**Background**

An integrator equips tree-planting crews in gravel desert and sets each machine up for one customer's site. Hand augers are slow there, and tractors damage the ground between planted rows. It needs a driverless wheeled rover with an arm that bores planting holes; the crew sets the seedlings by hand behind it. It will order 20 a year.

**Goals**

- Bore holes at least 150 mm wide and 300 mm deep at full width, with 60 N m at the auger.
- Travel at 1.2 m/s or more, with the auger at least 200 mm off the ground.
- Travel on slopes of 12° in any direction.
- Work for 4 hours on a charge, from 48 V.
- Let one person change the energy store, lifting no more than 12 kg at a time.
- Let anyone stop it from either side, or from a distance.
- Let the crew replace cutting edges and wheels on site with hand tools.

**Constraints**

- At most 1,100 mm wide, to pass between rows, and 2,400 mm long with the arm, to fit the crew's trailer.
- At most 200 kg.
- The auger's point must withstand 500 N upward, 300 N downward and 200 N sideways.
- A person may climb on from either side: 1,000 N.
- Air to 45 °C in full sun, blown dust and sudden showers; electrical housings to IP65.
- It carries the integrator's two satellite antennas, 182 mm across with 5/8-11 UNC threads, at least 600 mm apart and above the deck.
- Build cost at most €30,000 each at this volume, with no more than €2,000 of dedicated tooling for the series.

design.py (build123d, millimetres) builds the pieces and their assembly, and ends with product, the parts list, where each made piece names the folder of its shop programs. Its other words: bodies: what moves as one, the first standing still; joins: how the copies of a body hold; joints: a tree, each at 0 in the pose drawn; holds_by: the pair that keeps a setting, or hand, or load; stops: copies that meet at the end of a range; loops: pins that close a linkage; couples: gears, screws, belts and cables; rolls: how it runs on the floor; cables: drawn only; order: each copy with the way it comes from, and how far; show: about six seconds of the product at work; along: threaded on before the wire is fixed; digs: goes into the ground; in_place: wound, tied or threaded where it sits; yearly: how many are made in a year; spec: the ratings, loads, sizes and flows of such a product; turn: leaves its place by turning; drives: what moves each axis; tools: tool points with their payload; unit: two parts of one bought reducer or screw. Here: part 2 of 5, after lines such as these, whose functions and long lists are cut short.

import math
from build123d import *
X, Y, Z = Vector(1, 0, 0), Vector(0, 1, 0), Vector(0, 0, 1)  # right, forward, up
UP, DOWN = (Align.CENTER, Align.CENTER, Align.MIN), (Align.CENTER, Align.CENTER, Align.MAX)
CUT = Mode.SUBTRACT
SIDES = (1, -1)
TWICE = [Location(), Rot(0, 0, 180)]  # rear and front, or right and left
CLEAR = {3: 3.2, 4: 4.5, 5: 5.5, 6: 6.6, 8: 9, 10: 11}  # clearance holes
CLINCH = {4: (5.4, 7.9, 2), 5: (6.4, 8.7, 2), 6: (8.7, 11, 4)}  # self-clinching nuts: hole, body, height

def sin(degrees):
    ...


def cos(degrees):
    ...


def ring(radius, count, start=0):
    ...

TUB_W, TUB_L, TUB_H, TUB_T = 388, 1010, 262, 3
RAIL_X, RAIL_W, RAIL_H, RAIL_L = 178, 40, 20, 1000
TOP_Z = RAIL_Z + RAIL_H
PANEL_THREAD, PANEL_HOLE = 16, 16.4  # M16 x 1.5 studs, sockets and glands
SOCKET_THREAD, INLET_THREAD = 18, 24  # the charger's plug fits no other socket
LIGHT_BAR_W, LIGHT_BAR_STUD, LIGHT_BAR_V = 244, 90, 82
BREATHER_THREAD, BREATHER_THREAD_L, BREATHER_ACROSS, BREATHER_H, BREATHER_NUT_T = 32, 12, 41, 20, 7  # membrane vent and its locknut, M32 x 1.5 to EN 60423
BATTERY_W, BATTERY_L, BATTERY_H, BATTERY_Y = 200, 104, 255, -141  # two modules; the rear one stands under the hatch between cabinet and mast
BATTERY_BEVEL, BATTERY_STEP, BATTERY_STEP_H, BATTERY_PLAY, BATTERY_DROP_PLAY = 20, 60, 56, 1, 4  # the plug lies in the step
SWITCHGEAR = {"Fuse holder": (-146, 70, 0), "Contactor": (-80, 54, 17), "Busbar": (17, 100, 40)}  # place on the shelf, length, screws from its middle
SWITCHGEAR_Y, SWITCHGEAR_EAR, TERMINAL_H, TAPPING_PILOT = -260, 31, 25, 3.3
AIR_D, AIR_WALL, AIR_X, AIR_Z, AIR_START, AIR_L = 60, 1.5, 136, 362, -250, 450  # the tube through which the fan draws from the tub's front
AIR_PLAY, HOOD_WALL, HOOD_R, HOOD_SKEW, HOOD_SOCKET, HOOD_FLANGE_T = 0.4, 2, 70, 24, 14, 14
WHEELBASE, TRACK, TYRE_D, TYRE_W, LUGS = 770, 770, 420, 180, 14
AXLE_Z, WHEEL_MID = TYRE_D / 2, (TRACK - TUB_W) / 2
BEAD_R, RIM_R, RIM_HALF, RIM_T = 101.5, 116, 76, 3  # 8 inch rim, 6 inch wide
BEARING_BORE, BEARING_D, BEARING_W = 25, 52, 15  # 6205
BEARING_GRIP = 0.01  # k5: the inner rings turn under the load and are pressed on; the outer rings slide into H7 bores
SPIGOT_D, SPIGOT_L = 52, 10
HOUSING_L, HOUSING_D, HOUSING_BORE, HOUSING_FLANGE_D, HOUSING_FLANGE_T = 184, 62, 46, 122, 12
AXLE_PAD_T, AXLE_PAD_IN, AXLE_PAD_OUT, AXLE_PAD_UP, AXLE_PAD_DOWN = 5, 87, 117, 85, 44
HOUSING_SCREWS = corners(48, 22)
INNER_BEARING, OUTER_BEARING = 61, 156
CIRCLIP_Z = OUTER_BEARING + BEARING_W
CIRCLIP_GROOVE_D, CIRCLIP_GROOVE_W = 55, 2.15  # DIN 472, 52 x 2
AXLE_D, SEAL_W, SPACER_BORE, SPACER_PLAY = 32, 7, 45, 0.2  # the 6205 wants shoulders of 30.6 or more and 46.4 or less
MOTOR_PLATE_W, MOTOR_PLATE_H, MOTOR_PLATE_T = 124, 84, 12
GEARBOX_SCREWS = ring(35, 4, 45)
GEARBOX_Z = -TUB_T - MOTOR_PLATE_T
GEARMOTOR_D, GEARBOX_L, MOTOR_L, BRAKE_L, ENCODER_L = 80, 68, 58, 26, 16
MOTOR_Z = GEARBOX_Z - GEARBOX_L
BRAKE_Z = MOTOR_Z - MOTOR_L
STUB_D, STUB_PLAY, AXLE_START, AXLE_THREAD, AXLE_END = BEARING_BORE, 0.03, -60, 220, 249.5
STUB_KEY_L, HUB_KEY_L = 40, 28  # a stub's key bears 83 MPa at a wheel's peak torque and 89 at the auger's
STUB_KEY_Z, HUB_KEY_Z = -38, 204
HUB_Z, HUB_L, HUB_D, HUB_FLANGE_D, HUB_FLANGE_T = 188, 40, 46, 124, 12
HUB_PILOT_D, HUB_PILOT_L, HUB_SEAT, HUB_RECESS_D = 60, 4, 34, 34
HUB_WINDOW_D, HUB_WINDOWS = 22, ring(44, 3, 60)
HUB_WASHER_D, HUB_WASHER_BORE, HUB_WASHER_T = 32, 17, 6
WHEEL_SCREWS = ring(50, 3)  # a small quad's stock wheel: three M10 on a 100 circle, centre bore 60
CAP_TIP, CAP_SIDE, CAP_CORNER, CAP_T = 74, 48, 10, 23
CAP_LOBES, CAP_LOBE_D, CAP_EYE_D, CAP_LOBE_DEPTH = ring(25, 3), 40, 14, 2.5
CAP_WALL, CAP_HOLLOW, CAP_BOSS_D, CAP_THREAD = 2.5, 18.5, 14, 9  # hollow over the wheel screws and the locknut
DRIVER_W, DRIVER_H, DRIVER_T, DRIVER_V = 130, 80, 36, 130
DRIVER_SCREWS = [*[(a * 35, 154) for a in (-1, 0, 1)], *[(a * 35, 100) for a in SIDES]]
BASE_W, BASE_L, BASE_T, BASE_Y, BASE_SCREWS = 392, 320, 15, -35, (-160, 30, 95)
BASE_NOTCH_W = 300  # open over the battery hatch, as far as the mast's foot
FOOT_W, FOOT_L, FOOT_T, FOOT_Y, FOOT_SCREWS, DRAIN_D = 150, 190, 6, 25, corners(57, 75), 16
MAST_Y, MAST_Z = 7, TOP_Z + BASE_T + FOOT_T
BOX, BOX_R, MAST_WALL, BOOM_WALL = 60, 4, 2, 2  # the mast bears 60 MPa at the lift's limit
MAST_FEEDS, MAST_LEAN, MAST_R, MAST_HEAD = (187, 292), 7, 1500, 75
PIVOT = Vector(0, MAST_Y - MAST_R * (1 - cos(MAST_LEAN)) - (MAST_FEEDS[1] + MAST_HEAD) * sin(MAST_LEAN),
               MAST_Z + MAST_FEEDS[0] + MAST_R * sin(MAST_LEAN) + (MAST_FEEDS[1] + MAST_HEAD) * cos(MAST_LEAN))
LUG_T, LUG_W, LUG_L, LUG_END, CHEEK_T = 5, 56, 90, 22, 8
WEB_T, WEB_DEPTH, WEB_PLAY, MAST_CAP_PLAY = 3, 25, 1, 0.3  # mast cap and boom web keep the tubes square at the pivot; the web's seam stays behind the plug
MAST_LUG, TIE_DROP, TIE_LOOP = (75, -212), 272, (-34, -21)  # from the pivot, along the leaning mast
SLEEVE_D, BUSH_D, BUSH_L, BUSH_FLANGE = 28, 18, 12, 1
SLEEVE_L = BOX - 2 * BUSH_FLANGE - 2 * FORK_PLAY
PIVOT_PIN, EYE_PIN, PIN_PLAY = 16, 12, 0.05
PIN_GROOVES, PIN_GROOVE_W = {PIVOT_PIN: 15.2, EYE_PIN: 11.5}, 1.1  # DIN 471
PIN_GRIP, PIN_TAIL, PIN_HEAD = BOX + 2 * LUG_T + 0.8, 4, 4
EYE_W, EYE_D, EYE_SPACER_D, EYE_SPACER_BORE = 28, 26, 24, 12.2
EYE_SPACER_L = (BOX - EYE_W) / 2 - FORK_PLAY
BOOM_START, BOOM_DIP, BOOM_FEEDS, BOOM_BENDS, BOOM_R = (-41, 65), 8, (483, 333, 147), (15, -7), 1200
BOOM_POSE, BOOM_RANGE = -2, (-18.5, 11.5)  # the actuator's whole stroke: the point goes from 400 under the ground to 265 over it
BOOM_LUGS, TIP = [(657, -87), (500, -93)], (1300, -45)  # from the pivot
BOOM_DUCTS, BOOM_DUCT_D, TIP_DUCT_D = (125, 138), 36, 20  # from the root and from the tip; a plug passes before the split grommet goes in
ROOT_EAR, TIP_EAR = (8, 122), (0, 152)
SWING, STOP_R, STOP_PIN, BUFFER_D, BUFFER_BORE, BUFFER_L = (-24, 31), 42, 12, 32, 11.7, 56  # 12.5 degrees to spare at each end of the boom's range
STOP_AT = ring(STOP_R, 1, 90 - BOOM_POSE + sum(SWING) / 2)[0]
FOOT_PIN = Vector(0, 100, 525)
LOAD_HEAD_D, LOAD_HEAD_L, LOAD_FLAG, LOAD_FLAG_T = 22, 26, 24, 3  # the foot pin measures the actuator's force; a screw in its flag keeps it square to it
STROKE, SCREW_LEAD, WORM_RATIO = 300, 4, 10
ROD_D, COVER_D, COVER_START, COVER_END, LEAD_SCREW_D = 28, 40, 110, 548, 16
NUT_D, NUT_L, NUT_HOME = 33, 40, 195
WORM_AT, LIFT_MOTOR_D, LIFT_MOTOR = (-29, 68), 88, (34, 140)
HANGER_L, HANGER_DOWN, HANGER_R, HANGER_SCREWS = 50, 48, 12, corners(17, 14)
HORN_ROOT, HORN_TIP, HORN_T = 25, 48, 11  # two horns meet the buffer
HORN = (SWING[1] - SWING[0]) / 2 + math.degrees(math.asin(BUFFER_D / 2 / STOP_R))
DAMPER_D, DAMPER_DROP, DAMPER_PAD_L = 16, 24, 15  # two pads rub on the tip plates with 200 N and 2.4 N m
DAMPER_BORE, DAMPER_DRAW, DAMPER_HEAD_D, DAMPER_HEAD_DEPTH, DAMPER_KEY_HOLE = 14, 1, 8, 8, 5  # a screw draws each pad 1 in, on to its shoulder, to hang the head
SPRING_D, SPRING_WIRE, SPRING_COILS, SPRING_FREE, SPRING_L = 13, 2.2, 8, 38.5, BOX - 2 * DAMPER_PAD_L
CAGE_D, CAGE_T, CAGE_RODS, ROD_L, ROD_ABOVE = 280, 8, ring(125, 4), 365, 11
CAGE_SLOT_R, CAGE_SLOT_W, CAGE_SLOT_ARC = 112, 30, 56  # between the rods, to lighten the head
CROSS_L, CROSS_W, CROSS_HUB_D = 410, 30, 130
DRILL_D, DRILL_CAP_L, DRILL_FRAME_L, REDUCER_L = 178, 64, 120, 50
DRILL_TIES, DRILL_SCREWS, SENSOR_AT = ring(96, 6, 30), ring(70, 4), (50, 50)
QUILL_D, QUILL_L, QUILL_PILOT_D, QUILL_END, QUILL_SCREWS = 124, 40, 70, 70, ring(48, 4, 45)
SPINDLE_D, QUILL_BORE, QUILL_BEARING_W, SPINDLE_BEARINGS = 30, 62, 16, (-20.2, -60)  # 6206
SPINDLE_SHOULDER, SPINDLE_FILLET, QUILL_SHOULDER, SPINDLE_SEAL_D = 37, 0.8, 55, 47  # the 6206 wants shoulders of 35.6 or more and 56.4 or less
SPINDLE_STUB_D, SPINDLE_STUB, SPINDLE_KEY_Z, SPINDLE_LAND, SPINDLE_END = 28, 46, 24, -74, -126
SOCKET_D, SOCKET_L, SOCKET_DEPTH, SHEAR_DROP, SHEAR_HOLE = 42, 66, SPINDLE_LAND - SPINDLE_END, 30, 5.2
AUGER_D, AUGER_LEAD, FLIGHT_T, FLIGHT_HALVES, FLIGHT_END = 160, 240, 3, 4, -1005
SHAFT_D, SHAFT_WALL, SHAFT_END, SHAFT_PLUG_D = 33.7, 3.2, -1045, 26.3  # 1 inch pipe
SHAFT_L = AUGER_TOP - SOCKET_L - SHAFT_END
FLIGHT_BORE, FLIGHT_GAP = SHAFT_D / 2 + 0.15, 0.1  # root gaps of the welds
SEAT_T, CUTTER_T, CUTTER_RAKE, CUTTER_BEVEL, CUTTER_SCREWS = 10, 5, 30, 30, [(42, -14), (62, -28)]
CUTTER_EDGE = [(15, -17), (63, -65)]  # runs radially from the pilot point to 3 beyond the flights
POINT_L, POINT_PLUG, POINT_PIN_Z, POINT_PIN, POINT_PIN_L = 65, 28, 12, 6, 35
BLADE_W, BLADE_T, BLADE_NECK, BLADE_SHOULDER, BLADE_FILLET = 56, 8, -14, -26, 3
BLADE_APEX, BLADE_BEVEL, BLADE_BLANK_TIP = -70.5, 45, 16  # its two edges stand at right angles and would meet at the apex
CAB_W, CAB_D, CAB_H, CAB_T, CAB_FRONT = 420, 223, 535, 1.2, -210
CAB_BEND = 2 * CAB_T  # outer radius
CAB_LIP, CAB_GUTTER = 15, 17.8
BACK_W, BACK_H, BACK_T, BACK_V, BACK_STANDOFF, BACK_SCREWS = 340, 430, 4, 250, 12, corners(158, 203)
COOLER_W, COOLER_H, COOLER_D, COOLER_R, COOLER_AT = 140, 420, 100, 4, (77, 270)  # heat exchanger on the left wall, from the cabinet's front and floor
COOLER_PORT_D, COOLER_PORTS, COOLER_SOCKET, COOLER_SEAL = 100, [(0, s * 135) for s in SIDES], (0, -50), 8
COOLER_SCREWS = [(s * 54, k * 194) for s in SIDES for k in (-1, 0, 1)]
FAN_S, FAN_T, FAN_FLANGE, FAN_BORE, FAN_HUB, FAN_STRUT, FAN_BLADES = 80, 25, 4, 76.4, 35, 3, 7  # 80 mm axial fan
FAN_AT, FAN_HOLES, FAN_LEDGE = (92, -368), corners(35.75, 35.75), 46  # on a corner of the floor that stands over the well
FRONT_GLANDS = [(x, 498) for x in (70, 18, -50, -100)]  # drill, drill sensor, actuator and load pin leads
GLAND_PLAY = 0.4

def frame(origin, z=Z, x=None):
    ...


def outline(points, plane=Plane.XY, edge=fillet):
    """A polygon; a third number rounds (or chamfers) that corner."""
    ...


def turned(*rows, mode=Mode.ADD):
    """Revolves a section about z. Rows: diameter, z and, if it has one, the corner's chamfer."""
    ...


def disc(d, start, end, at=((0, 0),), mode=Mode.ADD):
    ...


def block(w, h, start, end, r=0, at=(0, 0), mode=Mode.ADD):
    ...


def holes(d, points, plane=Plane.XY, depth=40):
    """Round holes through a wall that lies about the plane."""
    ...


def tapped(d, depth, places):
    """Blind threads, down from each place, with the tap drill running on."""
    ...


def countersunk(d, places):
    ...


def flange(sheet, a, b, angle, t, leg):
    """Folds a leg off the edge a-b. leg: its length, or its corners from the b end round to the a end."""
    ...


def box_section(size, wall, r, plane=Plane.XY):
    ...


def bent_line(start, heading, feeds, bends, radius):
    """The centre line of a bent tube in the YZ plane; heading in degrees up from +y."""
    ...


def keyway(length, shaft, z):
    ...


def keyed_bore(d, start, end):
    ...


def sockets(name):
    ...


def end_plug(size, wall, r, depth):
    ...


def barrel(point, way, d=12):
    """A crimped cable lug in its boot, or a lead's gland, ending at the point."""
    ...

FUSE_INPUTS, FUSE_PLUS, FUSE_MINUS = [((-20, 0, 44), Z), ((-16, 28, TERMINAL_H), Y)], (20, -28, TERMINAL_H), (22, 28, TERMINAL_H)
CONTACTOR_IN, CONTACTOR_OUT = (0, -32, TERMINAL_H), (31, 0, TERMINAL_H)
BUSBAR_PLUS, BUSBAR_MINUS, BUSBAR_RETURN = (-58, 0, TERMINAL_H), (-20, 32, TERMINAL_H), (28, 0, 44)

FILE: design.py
def make_battery():
    half, shoulder = BATTERY_L / 2, BATTERY_H - BATTERY_BEVEL
    with BuildPart() as battery:
        extrude(outline([(-half, 0), (half, 0), (half, BATTERY_H, BATTERY_BEVEL), (-half, BATTERY_H, BATTERY_BEVEL)], Plane.YZ, chamfer), BATTERY_W / 2, both=True)
        chamfer(battery.edges().group_by(Axis.Z)[0], BATTERY_DROP_PLAY)
        block(BATTERY_STEP, BATTERY_L, BATTERY_H - BATTERY_STEP_H, BATTERY_H, at=((BATTERY_STEP - BATTERY_W) / 2, 0), mode=CUT)
        block(100, 54, shoulder - 15, BATTERY_H, 8, (BATTERY_STEP / 3, 0), CUT)
        block(102, 14, BATTERY_H - 10, BATTERY_H, at=(BATTERY_STEP / 3, 0))  # handle
        sockets("Battery")
    return battery.part


def switchgear_foot(name):
    _, length, screw = SWITCHGEAR[name]
    block(length, 2 * SWITCHGEAR_EAR + 14, 0, 4, 4)
    holes(CLEAR[4], [(s * screw, s * SWITCHGEAR_EAR) for s in SIDES])
    return length


def make_fuse_holder():
    with BuildPart() as holder:
        block(switchgear_foot("Fuse holder"), 40, 4, 36, 5)
        for point, way in FUSE_INPUTS:
            barrel(point, way, 16)
        barrel(FUSE_PLUS, -Y)
        barrel(FUSE_MINUS, Y)
        sockets("Fuse holder")
    return holder.part


def make_contactor():
    with BuildPart() as contactor:
        switchgear_foot("Contactor")
        turned((0, 4), (48, 4), (48, 56, 3), (0, 56))
        block(22, 16, 4, 50, 2, (-10, 28))  # precharge relay and resistor, and the tap's fuse
        barrel(CONTACTOR_IN, -Y)
        barrel(CONTACTOR_OUT, X)
        sockets("Contactor")
    return contactor.part


def make_busbar():
    with BuildPart() as busbar:
        block(switchgear_foot("Busbar"), 48, 4, 36, 5)
        for point, way in ((BUSBAR_PLUS, -X), (BUSBAR_MINUS, Y), (BUSBAR_RETURN, Z)):
            barrel(point, way)
        sockets("Busbar")
    return busbar.part


def make_pressure_vent():  # tub and cabinet breathe through its membrane, so that cooling draws no dust or rain past their seals
    cap = BREATHER_ACROSS - 1
    with BuildPart() as vent:
        turned((0, -BREATHER_THREAD_L), (BREATHER_THREAD, -BREATHER_THREAD_L, 0.8), (BREATHER_THREAD, 0), (cap, 0), (cap, BREATHER_H, 2), (0, BREATHER_H))
        hexagon(BREATHER_ACROSS, 0, 6)
        disc(BREATHER_THREAD - 6, -BREATHER_THREAD_L, 8, mode=CUT)  # up to the membrane
        with Locations((0, 0, 12)), PolarLocations(0, 3):
            Box(BREATHER_ACROSS, 8, 4, mode=CUT)  # air slots under the cap
    return vent.part


def make_air_tube():
    return washer(AIR_D - 2 * AIR_WALL, AIR_D, AIR_L)


def make_fan_hood():  # hangs under the cabinet's floor by the fan's screws and bends into the air tube
    bore, socket, side, drop = AIR_D - 2 * AIR_WALL, AIR_D + AIR_PLAY, AIR_X - FAN_AT[0], AIR_Z - TOP_Z
    mouth = Plane((side, AIR_START + HOOD_SOCKET - FAN_AT[1], drop), z_dir=Y)
    with BuildLine() as way:
        FilletPolyline((0, 0, 0), (0, 0, drop), (side, side * cos(HOOD_SKEW) / sin(HOOD_SKEW), drop), mouth.origin, radius=HOOD_R)
    with BuildPart() as hood:
        block(FAN_S, FAN_S, -HOOD_FLANGE_T, 0, 4)
        with Locations(mouth):
            Cylinder(socket / 2 + HOOD_WALL, HOOD_SOCKET + HOOD_WALL, align=DOWN)
        for d, mode in ((bore + 2 * HOOD_WALL, Mode.ADD), (bore, CUT)):
            with BuildSketch():
                Circle(d / 2)
            sweep(path=way.line, mode=mode)
        holes(socket, [(0, 0)], mouth, 2 * HOOD_SOCKET)
        chamfer(hood.edges().filter_by(GeomType.CIRCLE).group_by(Axis.Y)[-1].sort_by(SortBy.RADIUS)[0], 0.8)
        turned((0, 0), (FAN_BORE, 0), (bore - 4, -HOOD_FLANGE_T), (0, -HOOD_FLANGE_T), mode=CUT)
        holes(TAPPING_PILOT, FAN_HOLES)
    return hood.part


STUD_L = 16


def stud(at=(0, 0)):
    """A hollow M16 stud that takes a unit's lead through the panel."""
    disc(PANEL_THREAD, -STUD_L, 0, [at])
    disc(8, -STUD_L, -2, [at], CUT)


def make_light_bar():
    with BuildPart() as bar:
        block(LIGHT_BAR_W, 28, 0, 10, 4)
        chamfer(bar.edges().group_by(Axis.Z)[-1], 2)
        for k in range(-3, 4):
            block(28, 18, 9, 10, 2, (k * 33, 0), CUT)
        for s in SIDES:
            stud((s * LIGHT_BAR_STUD, 0))
    return bar.part


def make_tail_lamp():
    with BuildPart() as lamp:
        block(56, 50, 0, 14, 8)
        fillet(lamp.edges().group_by(Axis.Z)[-1], 5)
        stud()
    return lamp.part


def panel_socket(d, contacts):
    with BuildPart() as socket:
        turned((0, 0), (d + 4, 0), (d + 4, 3), (d, 3), (d, 12, 1), (d - 5, 12), (d - 5, 11), (0, 11))
        disc(6.4 / contacts, 3, 11, ring(d / 5, contacts, 180 / contacts), CUT)  # female contacts, deep in the insert
        stud()
    return socket.part


def make_panel_socket():
    return panel_socket(SOCKET_THREAD, 4)


def make_charging_inlet():
    return panel_socket(INLET_THREAD, 2)


def socket_cap(d):
    with BuildPart() as cap:
        turned((d, 4), (d + 4, 4), (d + 4, 14, 1), (0, 14), (0, 12), (d, 12))
    return cap.part


def make_reset_button():  # its plunger lies flush in the collar and is drawn with it
    with BuildPart() as button:
        turned((0, 0), (22, 0), (22, 10, 1), (16, 10), (16, 7), (15, 7), (15, 9, 0.5), (0, 9))
        stud()
    return button.part


def make_isolator():  # goes in from behind; its key stands out through the nut
    with BuildPart() as isolator:
        turned((0, -36), (42, -36, 3), (42, 0), (PANEL_THREAD, 0), (PANEL_THREAD, STUD_L), (0, STUD_L))
        block(4, 15, STUD_L, STUD_L + 16, 1.5)
        for s in SIDES:
            barrel((s * 11, 0, -44), -Z)
    return isolator.part


# ---------------------------------------------------------------- wheels
def make_tyre():
    crown, wide = TYRE_D / 2, TYRE_W / 2

    def section(bead, *rows):
        """Half a section, from the bead to the crown, and its mirror image."""
        with BuildSketch(Plane.XZ) as flat:
            with BuildLine():
                wall = Spline(*rows, *[(r, -z) for r, z in rows[-2::-1]])
                Polyline(wall @ 1, (bead[0], -bead[1]), bead, wall @ 0)
            make_face()
        return flat.sketch

    bar, lugs = [(50, -5), (38, -10), (-10, 36), (-42, 96), (-18, 96), (6, 44)], []
    for s in SIDES:
        with BuildPart() as lug:
            revolve(Rot(0, 0, -30) * section((150, 70), (168, 82), (184, wide - 0.5), (197, 85), (203, 72), (206, 52), (crown - 1, 26), (crown, 0)), Axis.Z, 60)
            extrude(outline([(y, s * z) for y, z in bar], Plane.YZ.offset(160)), 60, dir=X, mode=Mode.INTERSECT)
        lugs += [Rot(0, 0, (k + (1 - s) / 4) * 360 / LUGS) * lug.part for k in range(LUGS)]
    with BuildPart() as tyre:
        revolve(section((BEAD_R, RIM_HALF), (RIM_R, RIM_HALF), (133, 85), (152, wide - 1), (176, 81), (187, 67), (191, 50), (crown - 17, 26), (crown - 16, 0)), Axis.Z)
        add(lugs)
        revolve(section((BEAD_R - 1, 66), (RIM_R, 68), (133, 79), (152, wide - 7), (173, 76), (181, 64), (185, 49), (crown - 23, 26), (crown - 22, 0)), Axis.Z, mode=CUT)
    return tyre.part


def make_rim():
    well, face = 90, HUB_Z + HUB_L - WHEEL_MID
    half = [(well, 42), (BEAD_R, 55), (BEAD_R, RIM_HALF), (RIM_R, RIM_HALF), (RIM_R, RIM_HALF + 7, 1.2), (RIM_R - RIM_T, RIM_HALF + 7, 1.2),
            (RIM_R - RIM_T - 1, RIM_HALF + RIM_T, 2), (BEAD_R - RIM_T, RIM_HALF + RIM_T, 4), (BEAD_R - RIM_T, 56, 4), (well - RIM_T, 43)]
    with BuildPart() as rim:
        revolve(outline(half + [(p[0], -p[1], *p[2:]) for p in half[::-1]], Plane.XZ), Axis.Z)
        disc(2 * well - RIM_T, face, face + RIM_T)
        holes(HUB_PILOT_D + 0.2, [(0, 0)], depth=TYRE_W)
        holes(CLEAR[10], WHEEL_SCREWS, depth=TYRE_W)
        with BuildSketch(Plane.XY.offset(face)):
            with PolarLocations(68, 3, 60):
                SlotOverall(56, 9, rotation=90)
        extrude(amount=RIM_T, mode=CUT)
        with Locations(Rot(0, 0, 30) * frame((BEAD_R - 8.5, 0, 49), (-1, 0, 1))):
            Cylinder(4, 24, align=UP)  # valve
    return rim.part


def make_wheel_centre():
    tips, sides = ring(CAP_TIP, 3), ring(CAP_SIDE, 3, 60)
    with BuildPart() as cap:
        with BuildSketch() as flat:
            with BuildLine():
                for k in range(3):
                    ThreePointArc(tips[k], sides[k], tips[(k + 1) % 3])
            make_face()
            fillet(flat.vertices(), CAP_CORNER)
        extrude(amount=CAP_T)
        with BuildSketch(Plane.XY.offset(CAP_T)):
            with Locations(*CAP_LOBES):
                Circle(CAP_LOBE_D / 2)
                Circle(CAP_EYE_D / 2, mode=CUT)
        extrude(amount=-CAP_LOBE_DEPTH, mode=CUT)
        extrude(offset(flat.sketch, -CAP_WALL, mode=Mode.PRIVATE), CAP_HOLLOW, mode=CUT)
        disc(CAP_BOSS_D, 0, CAP_HOLLOW, CAP_LOBES)
        holes(CLEAR[5], CAP_LOBES, depth=2 * CAP_T)
    return cap.part


CAP_THREADS = [frame((*p, HUB_L + HUB_PILOT_L)) for p in CAP_LOBES]


def make_hub():
    back, end = HUB_L - HUB_FLANGE_T, HUB_L + HUB_PILOT_L
    with BuildPart() as hub:
        turned((BEARING_BORE, 0, 0.5), (HUB_D, 0, 1), (HUB_D, back, 1), (HUB_FLANGE_D, back, 1), (HUB_FLANGE_D, HUB_L, 1), (HUB_PILOT_D, HUB_L),
               (HUB_PILOT_D, end, 1), (HUB_RECESS_D, end, 0.5), (HUB_RECESS_D, HUB_SEAT), (BEARING_BORE, HUB_SEAT))
        keyed_bore(BEARING_BORE, 0, HUB_SEAT)
        disc(10, back, HUB_L, WHEEL_SCREWS, CUT)
        disc(HUB_WINDOW_D, back, HUB_L, HUB_WINDOWS, CUT)
        tapped(5, CAP_THREAD, CAP_THREADS)
    return hub.part


def make_axle():  # each bearing is pressed on from its own end; the long stub gives way to the gearbox's offset
    seat, stub, slip, shoulder = BEARING_BORE + BEARING_GRIP, STUB_D - STUB_PLAY, BEARING_BORE - 0.02, INNER_BEARING + BEARING_W
    with BuildPart() as axle:
        turned((0, AXLE_START), (stub, AXLE_START, 1), (stub, INNER_BEARING - 1), (seat, INNER_BEARING), (seat, shoulder), (AXLE_D, shoulder, 0.5),
               (AXLE_D, OUTER_BEARING, 0.5), (seat, OUTER_BEARING), (seat, CIRCLIP_Z), (slip, CIRCLIP_Z + 1), (slip, AXLE_THREAD, 1), (16, AXLE_THREAD),
               (16, AXLE_END, 1.5), (0, AXLE_END))
        keyway(STUB_KEY_L, STUB_D, STUB_KEY_Z)
        keyway(HUB_KEY_L, BEARING_BORE, HUB_KEY_Z)
    return axle.part


def bushing(inside, outside, length, edge=0.5):
    with BuildPart() as bush:
        turned((inside, 0, edge), (outside, 0, edge), (outside, length, edge), (inside, length, edge))
    return bush.part


def make_bearing_spacer():  # between the outer rings
    return bushing(SPACER_BORE, BEARING_D - SPACER_PLAY, OUTER_BEARING - INNER_BEARING - BEARING_W)


def make_seal_sleeve():  # bears 170 MPa with the hub nut at 100 N m
    return bushing(BEARING_BORE + 0.05, AXLE_D, HUB_Z - CIRCLIP_Z)


def make_hub_washer():
    return bushing(HUB_WASHER_BORE, HUB_WASHER_D, HUB_WASHER_T)


def make_axle_housing():
    groove, back = CIRCLIP_Z + CIRCLIP_GROOVE_W, AXLE_PAD_T + HOUSING_FLANGE_T
    with BuildPart() as housing:
        turned((HOUSING_BORE, -SPIGOT_L, 0.5), (SPIGOT_D - 0.04, -SPIGOT_L, 1), (SPIGOT_D - 0.04, AXLE_PAD_T), (HOUSING_FLANGE_D, AXLE_PAD_T, 1), (HOUSING_FLANGE_D, back, 1),
               (HOUSING_D, back, 4), (HOUSING_D, HOUSING_L, 1), (BEARING_D, HOUSING_L, 1), (BEARING_D, groove), (CIRCLIP_GROOVE_D, groove),
               (CIRCLIP_GROOVE_D, CIRCLIP_Z), (BEARING_D, CIRCLIP_Z), (BEARING_D, INNER_BEARING), (HOUSING_BORE, INNER_BEARING))
        holes(CLEAR[8], HOUSING_SCREWS)
    return housing.part


def make_axle_pad():  # leads the wheel's moment past the thin wall into bulkhead and end wall
    foot = MOTOR_PLATE_W / 2
    with BuildPart() as pad:
        extrude(outline([(-foot, -AXLE_PAD_DOWN, 6), (foot, -AXLE_PAD_DOWN, 6), (AXLE_PAD_OUT, 20, 10), (AXLE_PAD_OUT, AXLE_PAD_UP, 6), (-AXLE_PAD_IN, AXLE_PAD_UP, 6),
                         (-AXLE_PAD_IN, 0, 10)]), AXLE_PAD_T, dir=Z)
        holes(SPIGOT_D + 0.4, [(0, 0)])
        holes(CLEAR[8], HOUSING_SCREWS)
    return pad.part


def make_motor_plate():  # centres the gearbox on the axle housing
    with BuildPart() as plate:
        block(MOTOR_PLATE_W, MOTOR_PLATE_H, 0, MOTOR_PLATE_T, 8)
        holes(SPIGOT_D, [(0, 0)])
        chamfer(plate.edges().filter_by(GeomType.CIRCLE).filter_by(lambda e: e.radius > 20), 0.6)
        holes(8, HOUSING_SCREWS)
        countersunk(6, [(*p, MOTOR_PLATE_T) for p in GEARBOX_SCREWS])
    return plate.part


def make_wheel_gearbox():
    with BuildPart() as gearbox:
        turned((40, GEARBOX_Z - 3), (46, GEARBOX_Z - 3), (46, GEARBOX_Z + 3), (SPIGOT_D - 0.04, GEARBOX_Z + 3, 0.5), (SPIGOT_D - 0.04, GEARBOX_Z),
               (GEARMOTOR_D, GEARBOX_Z, 1), (GEARMOTOR_D, MOTOR_Z, 1),
               (62, MOTOR_Z), (62, GEARBOX_Z - 16), (40, GEARBOX_Z - 16))
        disc(6, GEARBOX_Z - 12, GEARBOX_Z, GEARBOX_SCREWS, CUT)
    return gearbox.part


def make_wheel_carrier():  # hollow output shaft, carrier and planets
    with BuildPart() as carrier:
        turned((0, -65), (60, -65), (60, -59), (44, -59), (44, GEARBOX_Z - 16.1), (39.9, GEARBOX_Z - 16.1), (39.9, GEARBOX_Z - 2.9), (45, GEARBOX_Z - 2.9),
               (45, GEARBOX_Z), (0, GEARBOX_Z))
        disc(22, -81, -65, ring(19, 3))
        keyed_bore(STUB_D, AXLE_START - 2, GEARBOX_Z)
    return carrier.part


def make_wheel_motor():
    with BuildPart() as motor:
        turned((12.1, MOTOR_Z), (GEARMOTOR_D, MOTOR_Z, 1), (GEARMOTOR_D, BRAKE_Z, 1), (12.1, BRAKE_Z), (12.1, BRAKE_Z + 6), (72, BRAKE_Z + 6), (72, MOTOR_Z - 6),
               (12.1, MOTOR_Z - 6))
        sockets("Wheel motor")
    return motor.part


def stator(outside, inside, start, end, slots):
    with BuildPart() as stack:
        with BuildSketch(Plane.XY.offset(start)):
            Circle(outside / 2)
            Circle(inside / 2, mode=CUT)
            with PolarLocations(inside / 2, slots):
                Rectangle((outside - inside) * 0.7, inside / 16, mode=CUT)
        extrude(amount=end - start)
    return stack.part


def make_wheel_stator():
    return stator(72, 44, BRAKE_Z + 9, MOTOR_Z - 9, 12)


def make_wheel_rotor():  # sun, magnets, brake disc and encoder disc on one shaft
    with BuildPart() as rotor:
        disc(12, BRAKE_Z - BRAKE_L - 10, -67)
        disc(14, -81, -67)
        disc(42, BRAKE_Z + 12, MOTOR_Z - 12)
        disc(20, BRAKE_Z + 6.1, MOTOR_Z - 6.1)
        disc(56, BRAKE_Z - 5, BRAKE_Z - 0.2)
        disc(36, BRAKE_Z - BRAKE_L - 6, BRAKE_Z - BRAKE_L - 4)
    return rotor.part


def make_wheel_brake():
    with BuildPart() as brake:
        turned((60, BRAKE_Z), (GEARMOTOR_D - 4, BRAKE_Z), (GEARMOTOR_D - 4, BRAKE_Z - BRAKE_L, 1), (16, BRAKE_Z - BRAKE_L), (16, BRAKE_Z - 5.2), (60, BRAKE_Z - 5.2))
        sockets("Wheel brake")
    return brake.part


def make_wheel_encoder():
    start = BRAKE_Z - BRAKE_L
    with BuildPart() as encoder:
        turned((0, start - ENCODER_L), (58, start - ENCODER_L, 2), (58, start), (52, start), (52, start - ENCODER_L + 3), (0, start - ENCODER_L + 3))
        block(14, 12, start - ENCODER_L + 3, start - 7, at=(17, 0))  # reading head
    return encoder.part


def make_wheel_driver():
    with BuildPart() as driver:
        block(DRIVER_W, DRIVER_H, -TUB_T - DRIVER_T, -TUB_T, 4, (0, DRIVER_V))
        for k in range(-4, 5):
            block(5, 10, -TUB_T - DRIVER_T, -TUB_T - 6, at=(k * 12, DRIVER_V - DRIVER_H / 2), mode=CUT)
        disc(5, -TUB_T - 10, -TUB_T, DRIVER_SCREWS, CUT)
        sockets("Wheel driver")
    return driver.part


# ---------------------------------------------------------------- mast and boom
MAST_LINE = bent_line((0, 0), 90, MAST_FEEDS, (MAST_LEAN,), MAST_R)
BOOM_LINE = bent_line(BOOM_START, -BOOM_DIP, BOOM_FEEDS, BOOM_BENDS, BOOM_R)
BOOM_HOLES = [frame(point - X.cross(way) * BOX / 2, way.cross(X), X) for point, way in
              ((BOOM_LINE[0] @ 0 + BOOM_LINE[0] % 0 * BOOM_DUCTS[0], BOOM_LINE[0] % 0), (BOOM_LINE[-1] @ 1 - BOOM_LINE[-1] % 1 * BOOM_DUCTS[1], BOOM_LINE[-1] % 1))]
BASE_HOLES = [(s * RAIL_X, y - BASE_Y) for s in SIDES for y in BASE_SCREWS]
BASE_THREADS = [(x, y + FOOT_Y - BASE_Y) for x, y in FOOT_SCREWS]


def make_base_plate():
    with BuildPart() as plate:
        block(BASE_W, BASE_L, 0, BASE_T, 5)
        holes(CLEAR[8], BASE_HOLES)
        holes(10, BASE_THREADS)
        holes(DRAIN_D, [(0, MAST_Y - BASE_Y)])
        block(BASE_NOTCH_W, BASE_L, 0, BASE_T, 15, (0, FOOT_Y - FOOT_L / 2 - BASE_Y - BASE_L / 2), CUT)
    return plate.part


def make_mast_foot():
    with BuildPart() as foot:
        block(FOOT_W, FOOT_L, 0, FOOT_T, 10)
        holes(CLEAR[10], FOOT_SCREWS)
        holes(DRAIN_D, [(0, MAST_Y - FOOT_Y)])
    return foot.part


def make_mast():
    with BuildPart() as mast:
        sweep(box_section(BOX, MAST_WALL, BOX_R), Wire(MAST_LINE))
    return mast.part


def lug(points, pins, t=LUG_T):
    with BuildPart() as plate:
        extrude(outline(points), t, dir=Z)
        for d, at in pins:
            holes(d, [at])
    return plate.part


def make_gusset():  # about the actuator's foot pin
    foot, front = MAST_Z - FOOT_PIN.Z, MAST_Y + BOX / 2 - FOOT_PIN.Y
    return lug([(-155, foot), (10, foot), (19, 7, 16), (front, 76, 6), (front - BOX, 76, 6), (-155, foot + 14, 6)], [(EYE_PIN, (0, 0)), (5, (-LOAD_FLAG, 0))])


def make_mast_cheek():  # about the boom's pivot; its tongue stands in the mast
    tongue = BOX / 2 - MAST_WALL - 1.5
    return lug([(tongue, -MAST_HEAD - 30, 3), (tongue, -MAST_HEAD), (BOX / 2, -MAST_HEAD), (BOX / 2, -30, 20), (19, 21, 17), (-19, 21, 17), (-40, -28, 20),
                (-BOX / 2, -MAST_HEAD), (-tongue, -MAST_HEAD), (-tongue, -MAST_HEAD - 30, 3)], [(SLEEVE_D + 0.3, (0, 0))], CHEEK_T)


def make_mast_cap():  # lies on the mast's end between the cheeks, welded all round; the drain in the foot vents the mast
    with BuildPart() as cap:
        block(BOX - 2 * (MAST_WALL + CHEEK_T) - MAST_CAP_PLAY, BOX - MAST_WALL, 0, WEB_T, 1)
    return cap.part


def make_pivot_sleeve():
    return bushing(BUSH_D, SLEEVE_D, SLEEVE_L)


def make_lug():
    return lug([(LUG_END + 2, -LUG_END, LUG_END), (LUG_W / 2, LUG_L, 4), (-LUG_W / 2, LUG_L, 4), (-LUG_END - 2, -LUG_END, LUG_END)], [(EYE_PIN, (0, 0))])


def make_boom():
    with BuildPart() as boom:
        sweep(box_section(BOX, BOOM_WALL, BOX_R, Plane(BOOM_LINE[0] @ 0, x_dir=X, z_dir=BOOM_LINE[0] % 0)), Wire(BOOM_LINE))
        for place in BOOM_HOLES:
            holes(BOOM_DUCT_D, [(0, 0)], Plane(place), 10)
    return boom.part


def make_boom_web():  # stands on the boom's floor between the root plates, welded all round from the open end
    side = BOX - 2 * BOOM_WALL - WEB_PLAY
    with BuildPart() as web:
        block(side, side, 0, WEB_T, BOX_R - BOOM_WALL)
    return web.part


def make_boom_plug():
    return end_plug(BOX, BOOM_WALL, BOX_R, 18)


def make_tip_plug():  # shuts the boom against sand and holds the sensor lead's grommet
    inside = BOX - 2 * BOOM_WALL - 0.4
    with BuildPart() as plug:
        block(BOX, BOX, 0, BOOM_WALL, BOX_R)
        block(inside, inside, -16, 0, BOX_R - 1)
        block(inside - 5, inside - 5, -16, 0, 1, mode=CUT)
        holes(TIP_DUCT_D, [(0, 0)])
    return plug.part


def make_root_plate():  # about the boom's pivot
    return lug([(26, -24, 22), (36, 30, 20), (34, 92, 20), (26, 140, 15), (-10, 140, 15), (-30, 92, 20), (-36, 30, 20), (-26, -24, 22)],
               [(PIVOT_PIN, (0, 0)), (EYE_PIN, ROOT_EAR)])


def make_tip_plate():  # about the head's hinge
    return lug([(33, -35, 30), (38, 60, 20), (34, 120, 20), (17, 170, 15), (-17, 170, 15), (-34, 120, 20), (-38, 60, 20), (-33, -35, 30)],
               [(PIVOT_PIN, (0, 0)), (EYE_PIN, TIP_EAR), (STOP_PIN, STOP_AT), (DAMPER_KEY_HOLE, ring(DAMPER_DROP, 1, -90 - BOOM_POSE)[0])])


def pin(d):
    shank, groove, end = d - PIN_PLAY, PIN_GRIP + PIN_GROOVE_W, PIN_GRIP + PIN_GROOVE_W + PIN_TAIL
    with BuildPart() as part:
        turned((0, -PIN_HEAD), (d + 6, -PIN_HEAD, 1), (d + 6, 0, 0.3), (shank, 0), (shank, PIN_GRIP), (PIN_GROOVES[d], PIN_GRIP), (PIN_GROOVES[d], groove),
               (shank, groove), (shank, end, 1), (0, end))
    return part.part


def make_pivot_pin():
    return pin(PIVOT_PIN)


def make_eye_pin():
    return pin(EYE_PIN)


def make_load_pin():
    with BuildPart() as part:
        add(pin(EYE_PIN))
        turned((0, -LOAD_HEAD_L), (LOAD_HEAD_D, -LOAD_HEAD_L, 1), (LOAD_HEAD_D, 0), (0, 0))  # amplifier
        block(LOAD_FLAG + 7, 14, -LOAD_FLAG_T, 0, 4, (-(LOAD_FLAG + 7) / 2, 0))
        holes(CLEAR[5], [(-LOAD_FLAG, 0)])
        sockets("Load pin")
    return part.part


def make_eye_spacer():
    return bushing(EYE_SPACER_BORE, EYE_SPACER_D, EYE_SPACER_L)

def make_cable_tie():
    with BuildPart() as tie:
        with BuildSketch():
            RectangleRounded(BOX + 2.4, BOX + 2.4, BOX_R + 1.2)
            with Locations(TIE_LOOP):
                Circle(5.5)
                Circle(4.3, mode=CUT)  # round the actuator's lead
            RectangleRounded(BOX, BOX, BOX_R, mode=CUT)
        extrude(amount=2.4, both=True)
        block(8, 8, -4, 4, at=(BOX / 2 + 4, 18))
        with Locations(frame((BOX / 2 + 7, 18, 0), (0, cos(34), sin(34)), X)):
            Box(1.2, 4.8, 150, align=UP)
    return tie.part


# ---------------------------------------------------------------- lift actuator, about its foot pin, the rod along z
def lug_at(boom_angle):
    return (Pos(PIVOT) * Rot(BOOM_POSE + boom_angle, 0, 0) * Pos(0, *BOOM_LUGS[0])).position


EYE = lug_at(0)
LIFT_L, LIFT_SHUT = (EYE - FOOT_PIN).length, round((lug_at(BOOM_RANGE[0]) - FOOT_PIN).length)
WORM = Plane((0, *WORM_AT), x_dir=Y, z_dir=X)


def eye():
    with Locations(Plane.YZ):
        Cylinder(EYE_D / 2, EYE_W)
    holes(EYE_PIN, [(0, 0)], Plane.YZ)


def along_worm(d, start, end, mode=Mode.ADD):
    with Locations(WORM.offset((start + end) / 2)):
        Cylinder(d / 2, end - start, mode=mode)


def make_actuator_gearbox():
    with BuildPart() as gearbox:
        turned((0, 8), (24, 8), (24, 24), (56, 34), (56, COVER_START + 40, 4), (0, COVER_START + 40))
        eye()
        along_worm(LIFT_MOTOR_D - 6, -36, LIFT_MOTOR[0])
        disc(62, COVER_START + 22, COVER_START + 34)  # clamp ring round the tube's seat
        block(28, 30, COVER_START - 10, COVER_START + 58, 4, (0, -35))  # lead of the end switches
        turned((0, 36), (12.1, 36), (12.1, 56), (48, 56), (48, 80), (17, 80), (17, COVER_START), (COVER_D, COVER_START), (COVER_D, COVER_START + 60),
               (0, COVER_START + 60), mode=CUT)
        along_worm(15, -16, 16, CUT)
        along_worm(10.1, -28, LIFT_MOTOR[0], CUT)
        sockets("Actuator gearbox")
    return gearbox.part


def make_actuator_tube():
    stop = NUT_HOME + NUT_L + STROKE
    with BuildPart() as tube:
        turned((20, COVER_START), (COVER_D, COVER_START), (COVER_D, stop - 14), (COVER_D + 3, stop - 14), (COVER_D + 3, COVER_END, 2), (ROD_D + 0.1, COVER_END),
               (ROD_D + 0.1, stop), (NUT_D + 0.2, stop), (NUT_D + 0.2, NUT_HOME), (20, NUT_HOME))
        block(22, 20, COVER_START + 58, COVER_END, 2, (0, -35))  # rail with the end switches and the position sensor
        block(8, 7, COVER_START + 62, COVER_END - 4, at=(0, -22.5))
    return tube.part


def make_actuator_motor():
    start, end = LIFT_MOTOR
    with BuildPart() as motor:
        along_worm(LIFT_MOTOR_D, start, end)
        along_worm(LIFT_MOTOR_D - 6, start + 4, start + 12, CUT)
        along_worm(60, start + 4, end, CUT)  # inside the magnets
        along_worm(LIFT_MOTOR_D - 6, end - 24, end, CUT)
        along_worm(10.1, start, end, CUT)
    return motor.part


def make_actuator_cap():
    end = LIFT_MOTOR[1]
    with BuildPart() as cap:
        along_worm(LIFT_MOTOR_D + 4, end, end + 10)
        chamfer(cap.edges().group_by(Axis.X)[-1], 2)
        along_worm(34, end + 10, end + 15)
        with Locations(*[WORM.offset(end + 10).location * Pos(*p) for p in ring(36, 2)]):
            Cylinder(4, 3, align=UP)  # tie screws
        along_worm(10.1, end, end + 11, CUT)
    return cap.part


def make_actuator_armature():
    start, end = LIFT_MOTOR
    with BuildPart() as armature:
        along_worm(10, -27.9, end + 10.9)
        along_worm(13, -14, 14)  # worm
        along_worm(58, start + 14, end - 26)
        along_worm(26, end - 22, end - 4)  # commutator
    return armature.part


def make_actuator_screw():  # Tr 16 x 4 with its worm wheel
    with BuildPart() as screw:
        turned((0, 36.1), (12, 36.1), (12, 56.1), (24, 56.1), (24, 60), (43, 60), (43, 76), (24, 76), (24, 79.9), (LEAD_SCREW_D, 79.9), (LEAD_SCREW_D, COVER_END - 20, 1),
               (0, COVER_END - 20))
    return screw.part


def make_actuator_rod():  # about its eye, the nut at its far end
    nut = NUT_HOME - LIFT_SHUT
    with BuildPart() as rod:
        turned((LEAD_SCREW_D + 0.1, nut), (NUT_D, nut), (NUT_D, nut + NUT_L), (ROD_D, nut + NUT_L), (ROD_D, -14), (20, -8), (0, -8), (0, -28), (22, -28),
               (22, nut + NUT_L), (LEAD_SCREW_D + 0.1, nut + NUT_L))
        eye()
    return rod.part


# ---------------------------------------------------------------- drill head
HANGER_THREADS = [frame((x, y, -HANGER_DOWN), -Z) for x, y in HANGER_SCREWS]
HANGER_THREAD, DAMPER_SEAT = 20, SPRING_L / 2 - DAMPER_DRAW


def make_hanger():
    root, tip = ((r * sin(HORN), r * cos(HORN)) for r in (HORN_ROOT, HORN_TIP))
    half = [(HANGER_L / 2, -HANGER_DOWN, 2), (HANGER_L / 2, -6, HANGER_R), (tip[0] + HORN_T * cos(HORN), tip[1] - HORN_T * sin(HORN), 4), (*tip, 3), (*root, HANGER_R)]
    with BuildPart() as hanger:
        extrude(outline(half + [(-y, z, r) for y, z, r in half[::-1]], Plane.YZ), SLEEVE_L / 2, both=True)
        holes(BUSH_D, [(0, 0)], Plane.YZ, BOX)
        holes(DAMPER_BORE, [(0, -DAMPER_DROP)], Plane.YZ, BOX)
        for s in SIDES:
            holes(DAMPER_D, [(0, -DAMPER_DROP)], Plane.YZ.offset(s * (DAMPER_SEAT + BOX / 2)), BOX)
        chamfer([e for e in hanger.edges().filter_by(GeomType.CIRCLE) if round(2 * e.radius) in (BUSH_D, DAMPER_D) and abs(e.arc_center.X) > DAMPER_SEAT + 1], 0.5)
        tapped(8, HANGER_THREAD, HANGER_THREADS)
    return hanger.part


def damper_pad(*bore):
    with BuildPart() as part:
        turned((DAMPER_D - 0.2, 0, 0.5), (DAMPER_D - 0.2, DAMPER_PAD_L, 1), *bore)
    return part.part


def make_damper_pad():  # takes the draw screw's head; a key reaches it through the tip plate and backs it off once the head hangs
    floor = DAMPER_PAD_L - DAMPER_HEAD_DEPTH
    return damper_pad((DAMPER_HEAD_D, DAMPER_PAD_L), (DAMPER_HEAD_D, floor), (CLEAR[4], floor), (CLEAR[4], 0))


def make_tapped_pad():  # the screw stays in it, so pads and spring stay in the hanger
    return damper_pad((4, DAMPER_PAD_L), (4, 0))


def make_damper_spring():
    return washer(SPRING_D - 2 * SPRING_WIRE, SPRING_D, SPRING_L)


def make_cage_plate():
    with BuildPart() as plate:
        disc(CAGE_D, 0, CAGE_T)
        holes(CLEAR[10], CAGE_RODS)
        holes(CLEAR[8], DRILL_SCREWS)
        holes(20, [SENSOR_AT])
        with BuildSketch():
            with BuildLine(mode=Mode.PRIVATE) as middle:
                CenterArc((0, 0), CAGE_SLOT_R, -CAGE_SLOT_ARC / 2, CAGE_SLOT_ARC)
            with PolarLocations(0, len(CAGE_RODS), 45):
                SlotArc(middle.edge(), CAGE_SLOT_W)
        extrude(amount=CAGE_T, mode=CUT)
        countersunk(8, [frame((*p, 0), -Z) for p in HANGER_SCREWS])
    return plate.part


def make_cage_cross():
    with BuildPart() as cross:
        with BuildSketch() as flat:
            Circle(CROSS_HUB_D / 2)
            SlotOverall(CROSS_L, CROSS_W)
            SlotOverall(CROSS_L, CROSS_W, rotation=90)
            fillet(flat.vertices().filter_by(lambda v: abs(v.Y) > 1 and abs(v.X) > 1 and Vector(v).length < CROSS_HUB_D / 2 + 1), 15)
        extrude(amount=CAGE_T)
        holes(QUILL_PILOT_D + 0.5, [(0, 0)])
        holes(CLEAR[8], QUILL_SCREWS)
        holes(CLEAR[10], CAGE_RODS)
    return cross.part


def make_drill_motor_cap():  # from the motor's top face
    with BuildPart() as cap:
        turned((0, 0), (DRILL_D, 0, 4), (DRILL_D, -DRILL_CAP_L), (DRILL_D - 12, -DRILL_CAP_L), (DRILL_D - 12, -18), (44, -18), (44, -34), (20.1, -34), (20.1, -16), (0, -16))
        disc(16, -DRILL_CAP_L, -DRILL_CAP_L + 12, DRILL_TIES)
        disc(10, -DRILL_CAP_L + 12, -DRILL_CAP_L + 18, DRILL_TIES)
        disc(8, -15, 0, DRILL_SCREWS, CUT)
        with Locations(Rot(0, 0, 255) * Pos(DRILL_D / 2 - 2, 0, -38)):
            Box(18, 44, 50, align=(Align.MIN, Align.CENTER, Align.CENTER))  # terminal box
        sockets("Drill motor cap")
    return cap.part


def make_drill_motor_frame():
    with BuildPart() as motor:
        with BuildSketch(Plane.XY.offset(-DRILL_CAP_L)):
            Circle(DRILL_D / 2 - 5)
            with PolarLocations(DRILL_D / 2 - 3, 36):
                Rectangle(8, 5)  # fins
            with PolarLocations(DRILL_D / 2 + 1, 6, 30):
                SlotOverall(20, 8)  # tie bolts
            Circle(DRILL_D / 2 - 10, mode=CUT)
        extrude(amount=-DRILL_FRAME_L)
    return motor.part


def make_drill_stator():
    return stator(DRILL_D - 20, 104, -DRILL_CAP_L - DRILL_FRAME_L + 30, -DRILL_CAP_L - 20, 18)


def make_drill_rotor():
    bottom = -DRILL_CAP_L - DRILL_FRAME_L
    with BuildPart() as rotor:
        disc(20, bottom, -16.1)
        disc(30, bottom + 22.1, -34.1)
        disc(102, bottom + 36, -DRILL_CAP_L - 26)
        disc(60, -46, -42)  # Hall ring
    return rotor.part


def make_drill_reducer():  # from its output face
    with BuildPart() as reducer:
        turned((44, 5), (QUILL_SHOULDER, 5), (QUILL_SHOULDER, -4), (QUILL_BORE - 0.04, -4, 0.5), (QUILL_BORE - 0.04, 0), (DRILL_D - 10, 0, 8), (DRILL_D - 10, REDUCER_L - 12),
               (DRILL_D, REDUCER_L - 12), (DRILL_D, REDUCER_L), (DRILL_D - 22, REDUCER_L), (DRILL_D - 22, REDUCER_L + 22), (20.1, REDUCER_L + 22),
               (20.1, REDUCER_L + 16), (140, REDUCER_L + 16), (140, 34), (44, 34))
        disc(16, REDUCER_L - 12, REDUCER_L, DRILL_TIES)
        disc(14, 6, REDUCER_L - 12, ring(DRILL_D / 2 - 1, 6, 30))
        disc(8, 0, 16, QUILL_SCREWS, CUT)
    return reducer.part


def make_drill_carrier():  # hollow output shaft, carrier and planets
    with BuildPart() as carrier:
        turned((0, 2), (47.5, 2), (47.5, 4.9), (43.9, 4.9), (43.9, 34.1), (60, 34.1), (60, 38), (130, 38), (130, 49), (0, 49))
        disc(58, 49, REDUCER_L + 14, ring(40, 3))
        keyed_bore(SPINDLE_STUB_D, 2, SPINDLE_STUB + 1)
    return carrier.part


def make_spindle_housing():
    seat, seal = SPINDLE_BEARINGS[1], 2 - QUILL_END
    with BuildPart() as housing:
        turned((QUILL_BORE, 0, 1), (QUILL_D, 0, 1), (QUILL_D, -QUILL_L, 4), (QUILL_PILOT_D, -QUILL_L), (QUILL_PILOT_D, -QUILL_END, 1), (36, -QUILL_END),
               (36, seal), (SPINDLE_SEAL_D, seal), (SPINDLE_SEAL_D, seat - 1, 0.5), (QUILL_SHOULDER, seat - 1), (QUILL_SHOULDER, seat), (QUILL_BORE, seat))
        holes(CLEAR[8], QUILL_SCREWS, depth=2 * QUILL_L)
    return housing.part


def make_spindle():  # runs out to the auger at full size, with no step: 58 MPa under 200 N at the point; each bearing is pressed on from its own end
    (upper, lower), seat, stub = SPINDLE_BEARINGS, SPINDLE_D + BEARING_GRIP, SPINDLE_STUB_D - STUB_PLAY
    land, nose, shoulder = SPINDLE_D - 0.02, SPINDLE_D - 0.1, lower + QUILL_BEARING_W
    with BuildPart() as spindle:
        turned((0, SPINDLE_END), (nose, SPINDLE_END, 1), (nose, SPINDLE_LAND + 1), (land, SPINDLE_LAND + 2), (land, lower - 1), (seat, lower), (seat, shoulder),
               (SPINDLE_SHOULDER, shoulder, 0.5), (SPINDLE_SHOULDER, upper, 0.5), (seat, upper), (seat, -3), (stub, 1), (stub, SPINDLE_STUB, 1), (0, SPINDLE_STUB))
        fillet([e for e in spindle.edges().filter_by(GeomType.CIRCLE) if abs(2 * e.radius - seat) < 0.001 and shoulder - 1 < e.arc_center.Z < upper + 1], SPINDLE_FILLET)
        keyway(STUB_KEY_L, SPINDLE_STUB_D, SPINDLE_KEY_Z)
        holes(SHEAR_HOLE, [(0, SPINDLE_LAND - SHEAR_DROP)], Plane.YZ)
    return spindle.part


def make_spindle_spacer():  # between the outer rings
    return bushing(QUILL_SHOULDER, QUILL_BORE - SPACER_PLAY, SPINDLE_BEARINGS[0] - SPINDLE_BEARINGS[1] - QUILL_BEARING_W)


def make_auger_socket():  # its floor takes the thrust
    with BuildPart() as socket:
        turned((SPINDLE_D, 0, 1), (SOCKET_D, 0, 1), (SOCKET_D, -SOCKET_L, 2), (SHAFT_PLUG_D, -SOCKET_L), (SHAFT_PLUG_D, -SOCKET_L - 20, 1), (0, -SOCKET_L - 20),
               (0, -SOCKET_DEPTH), (SPINDLE_D, -SOCKET_DEPTH))
        holes(SHEAR_HOLE, [(0, -SHEAR_DROP)], Plane.YZ, 2 * SOCKET_D)
    return socket.part


def make_auger_shaft():
    with BuildPart() as shaft:
        disc(SHAFT_D, 0, SHAFT_L)
        disc(SHAFT_D - 2 * SHAFT_WALL, 0, SHAFT_L, mode=CUT)
        holes(POINT_PIN, [(0, POINT_PIN_Z)], Plane.YZ)
    return shaft.part


def flight_face(r):
    """Half the flight's height at a radius: the plate is steeper near the shaft."""
    return FLIGHT_T / 2 * math.hypot(1, AUGER_LEAD / (2 * math.pi * r))


def make_flight():  # half a turn, right-handed
    radii = [FLIGHT_BORE + (AUGER_D / 2 - FLIGHT_BORE) * (k / 6) ** 1.5 for k in range(7)]
    with BuildPart() as flight:
        with BuildSketch(Plane.XZ):
            with BuildLine():
                top, bottom = (Spline(*[(r, s * flight_face(r)) for r in radii]) for s in SIDES)
                Line(top @ 0, bottom @ 0)
                Line(top @ 1, bottom @ 1)
            make_face()
        sweep(path=Edge.make_helix(AUGER_LEAD, AUGER_LEAD / 2, AUGER_D / 4), is_frenet=True)
        split(bisect_by=Plane.ZX.offset(FLIGHT_GAP / 2), keep=Keep.TOP)
    return flight.part


def make_cutter_seat():  # welded a quarter of the way round the shaft, so that a stone's blow goes past the thin flight
    front = FLIGHT_BORE / cos(CUTTER_RAKE)
    with BuildPart() as seat:
        with BuildSketch() as flat:
            with BuildLine():
                Polyline((0, -front), (0, -28), (32, -21), (63, -52), (AUGER_D / 2 - 1, 0), (FLIGHT_BORE, 0))
                ThreePointArc((FLIGHT_BORE, 0), (FLIGHT_BORE * cos(45) + 0.2, -front * sin(45) - 0.2), (0, -front))
            make_face()
            fillet([flat.vertices().sort_by_distance(p)[0] for p in ((32, -21, 0), (63, -52, 0))], 4)
        extrude(amount=SEAT_T, dir=Z)
        holes(6, CUTTER_SCREWS)
    return seat.part


def make_cutter():
    start, end = map(Vector, CUTTER_EDGE)
    across = Plane(start, x_dir=Z.cross(end - start), z_dir=end - start)
    with BuildPart() as cutter:
        extrude(outline([*CUTTER_EDGE, (79, -4, 3), (20, -4, 3)]), CUTTER_T, dir=Z)
        holes(CLEAR[6], CUTTER_SCREWS)
        extrude(outline([(0, 0), (CUTTER_T * cos(CUTTER_BEVEL) / sin(CUTTER_BEVEL), CUTTER_T), (0, CUTTER_T)], across), AUGER_D, both=True, mode=CUT)
    return cutter.part


def point_blank():
    corner = -POINT_L + (BLADE_W - BLADE_BLANK_TIP) / 2
    with BuildPart() as blank:
        turned((0, POINT_PLUG), (SHAFT_PLUG_D, POINT_PLUG, 1), (SHAFT_PLUG_D, 0, 0.4), (SHAFT_D, 0), (SHAFT_D, BLADE_NECK), (BLADE_W, BLADE_SHOULDER), (BLADE_W, corner),
               (BLADE_BLANK_TIP, -POINT_L), (0, -POINT_L))
    return blank.part


def make_pilot_point():  # a spade bit: its two edges cut the middle of the hole out to the cutters
    face = BLADE_T / 2
    flat = outline([(face, BLADE_APEX), (BLADE_W, BLADE_APEX), (BLADE_W, BLADE_NECK), (face, BLADE_NECK, BLADE_FILLET)], Plane.YZ)
    across = Plane((0, -face, BLADE_APEX), x_dir=Z - X, z_dir=X + Z)
    relief = outline([(0, 0), (BLADE_T * cos(BLADE_BEVEL) / sin(BLADE_BEVEL), -BLADE_T), (-BLADE_T, -BLADE_T), (-BLADE_T, 0)], across)
    with BuildPart() as point:
        add(point_blank())
        for turn in TWICE:
            extrude(turn * flat, BLADE_W, both=True, mode=CUT)
            extrude(turn * relief, BLADE_W, both=True, mode=CUT)
        holes(POINT_PIN, [(0, POINT_PIN_Z)], Plane.YZ)
    return point.part


# ---------------------------------------------------------------- cabinet
BACK_STANDOFFS = [(x, y + BACK_V) for x, y in BACK_SCREWS]
CAB_MID = CAB_FRONT - CAB_D / 2
COOLER_SEAT = frame((-CAB_W / 2, COOLER_AT[1], COOLER_AT[0]), -X, Z)


def make_cabinet_shell():  # on its front wall; y is up
    flat, deep, half = CAB_W / 2 - CAB_BEND, CAB_D - 2 * CAB_BEND, CAB_H / 2
    gutter = half - CAB_LIP - 2 * CAB_BEND
    with BuildPart() as shell:
        block(2 * flat, CAB_H, 0, CAB_T, at=(0, half))
        holes(CLINCH[6][0], BACK_STANDOFFS)
        holes(40 + GLAND_PLAY, FRONT_GLANDS[:1])
        holes(20 + GLAND_PLAY, FRONT_GLANDS[1:])
        for s in SIDES:
            side = flange(Plane.XY, (s * flat, half - s * half), (s * flat, half + s * half), 90, CAB_T, deep)
            lip = flange(side, (half, deep), (-half, deep), 90, CAB_T, CAB_LIP)
            flange(lip, (gutter, CAB_LIP), (-gutter, CAB_LIP), -90, CAB_T, CAB_GUTTER)
        for d, points in ((COOLER_PORT_D, COOLER_PORTS), (24, [COOLER_SOCKET]), (CLEAR[5], COOLER_SCREWS)):
            holes(d, points, Plane(COOLER_SEAT), 10)
    return shell.part
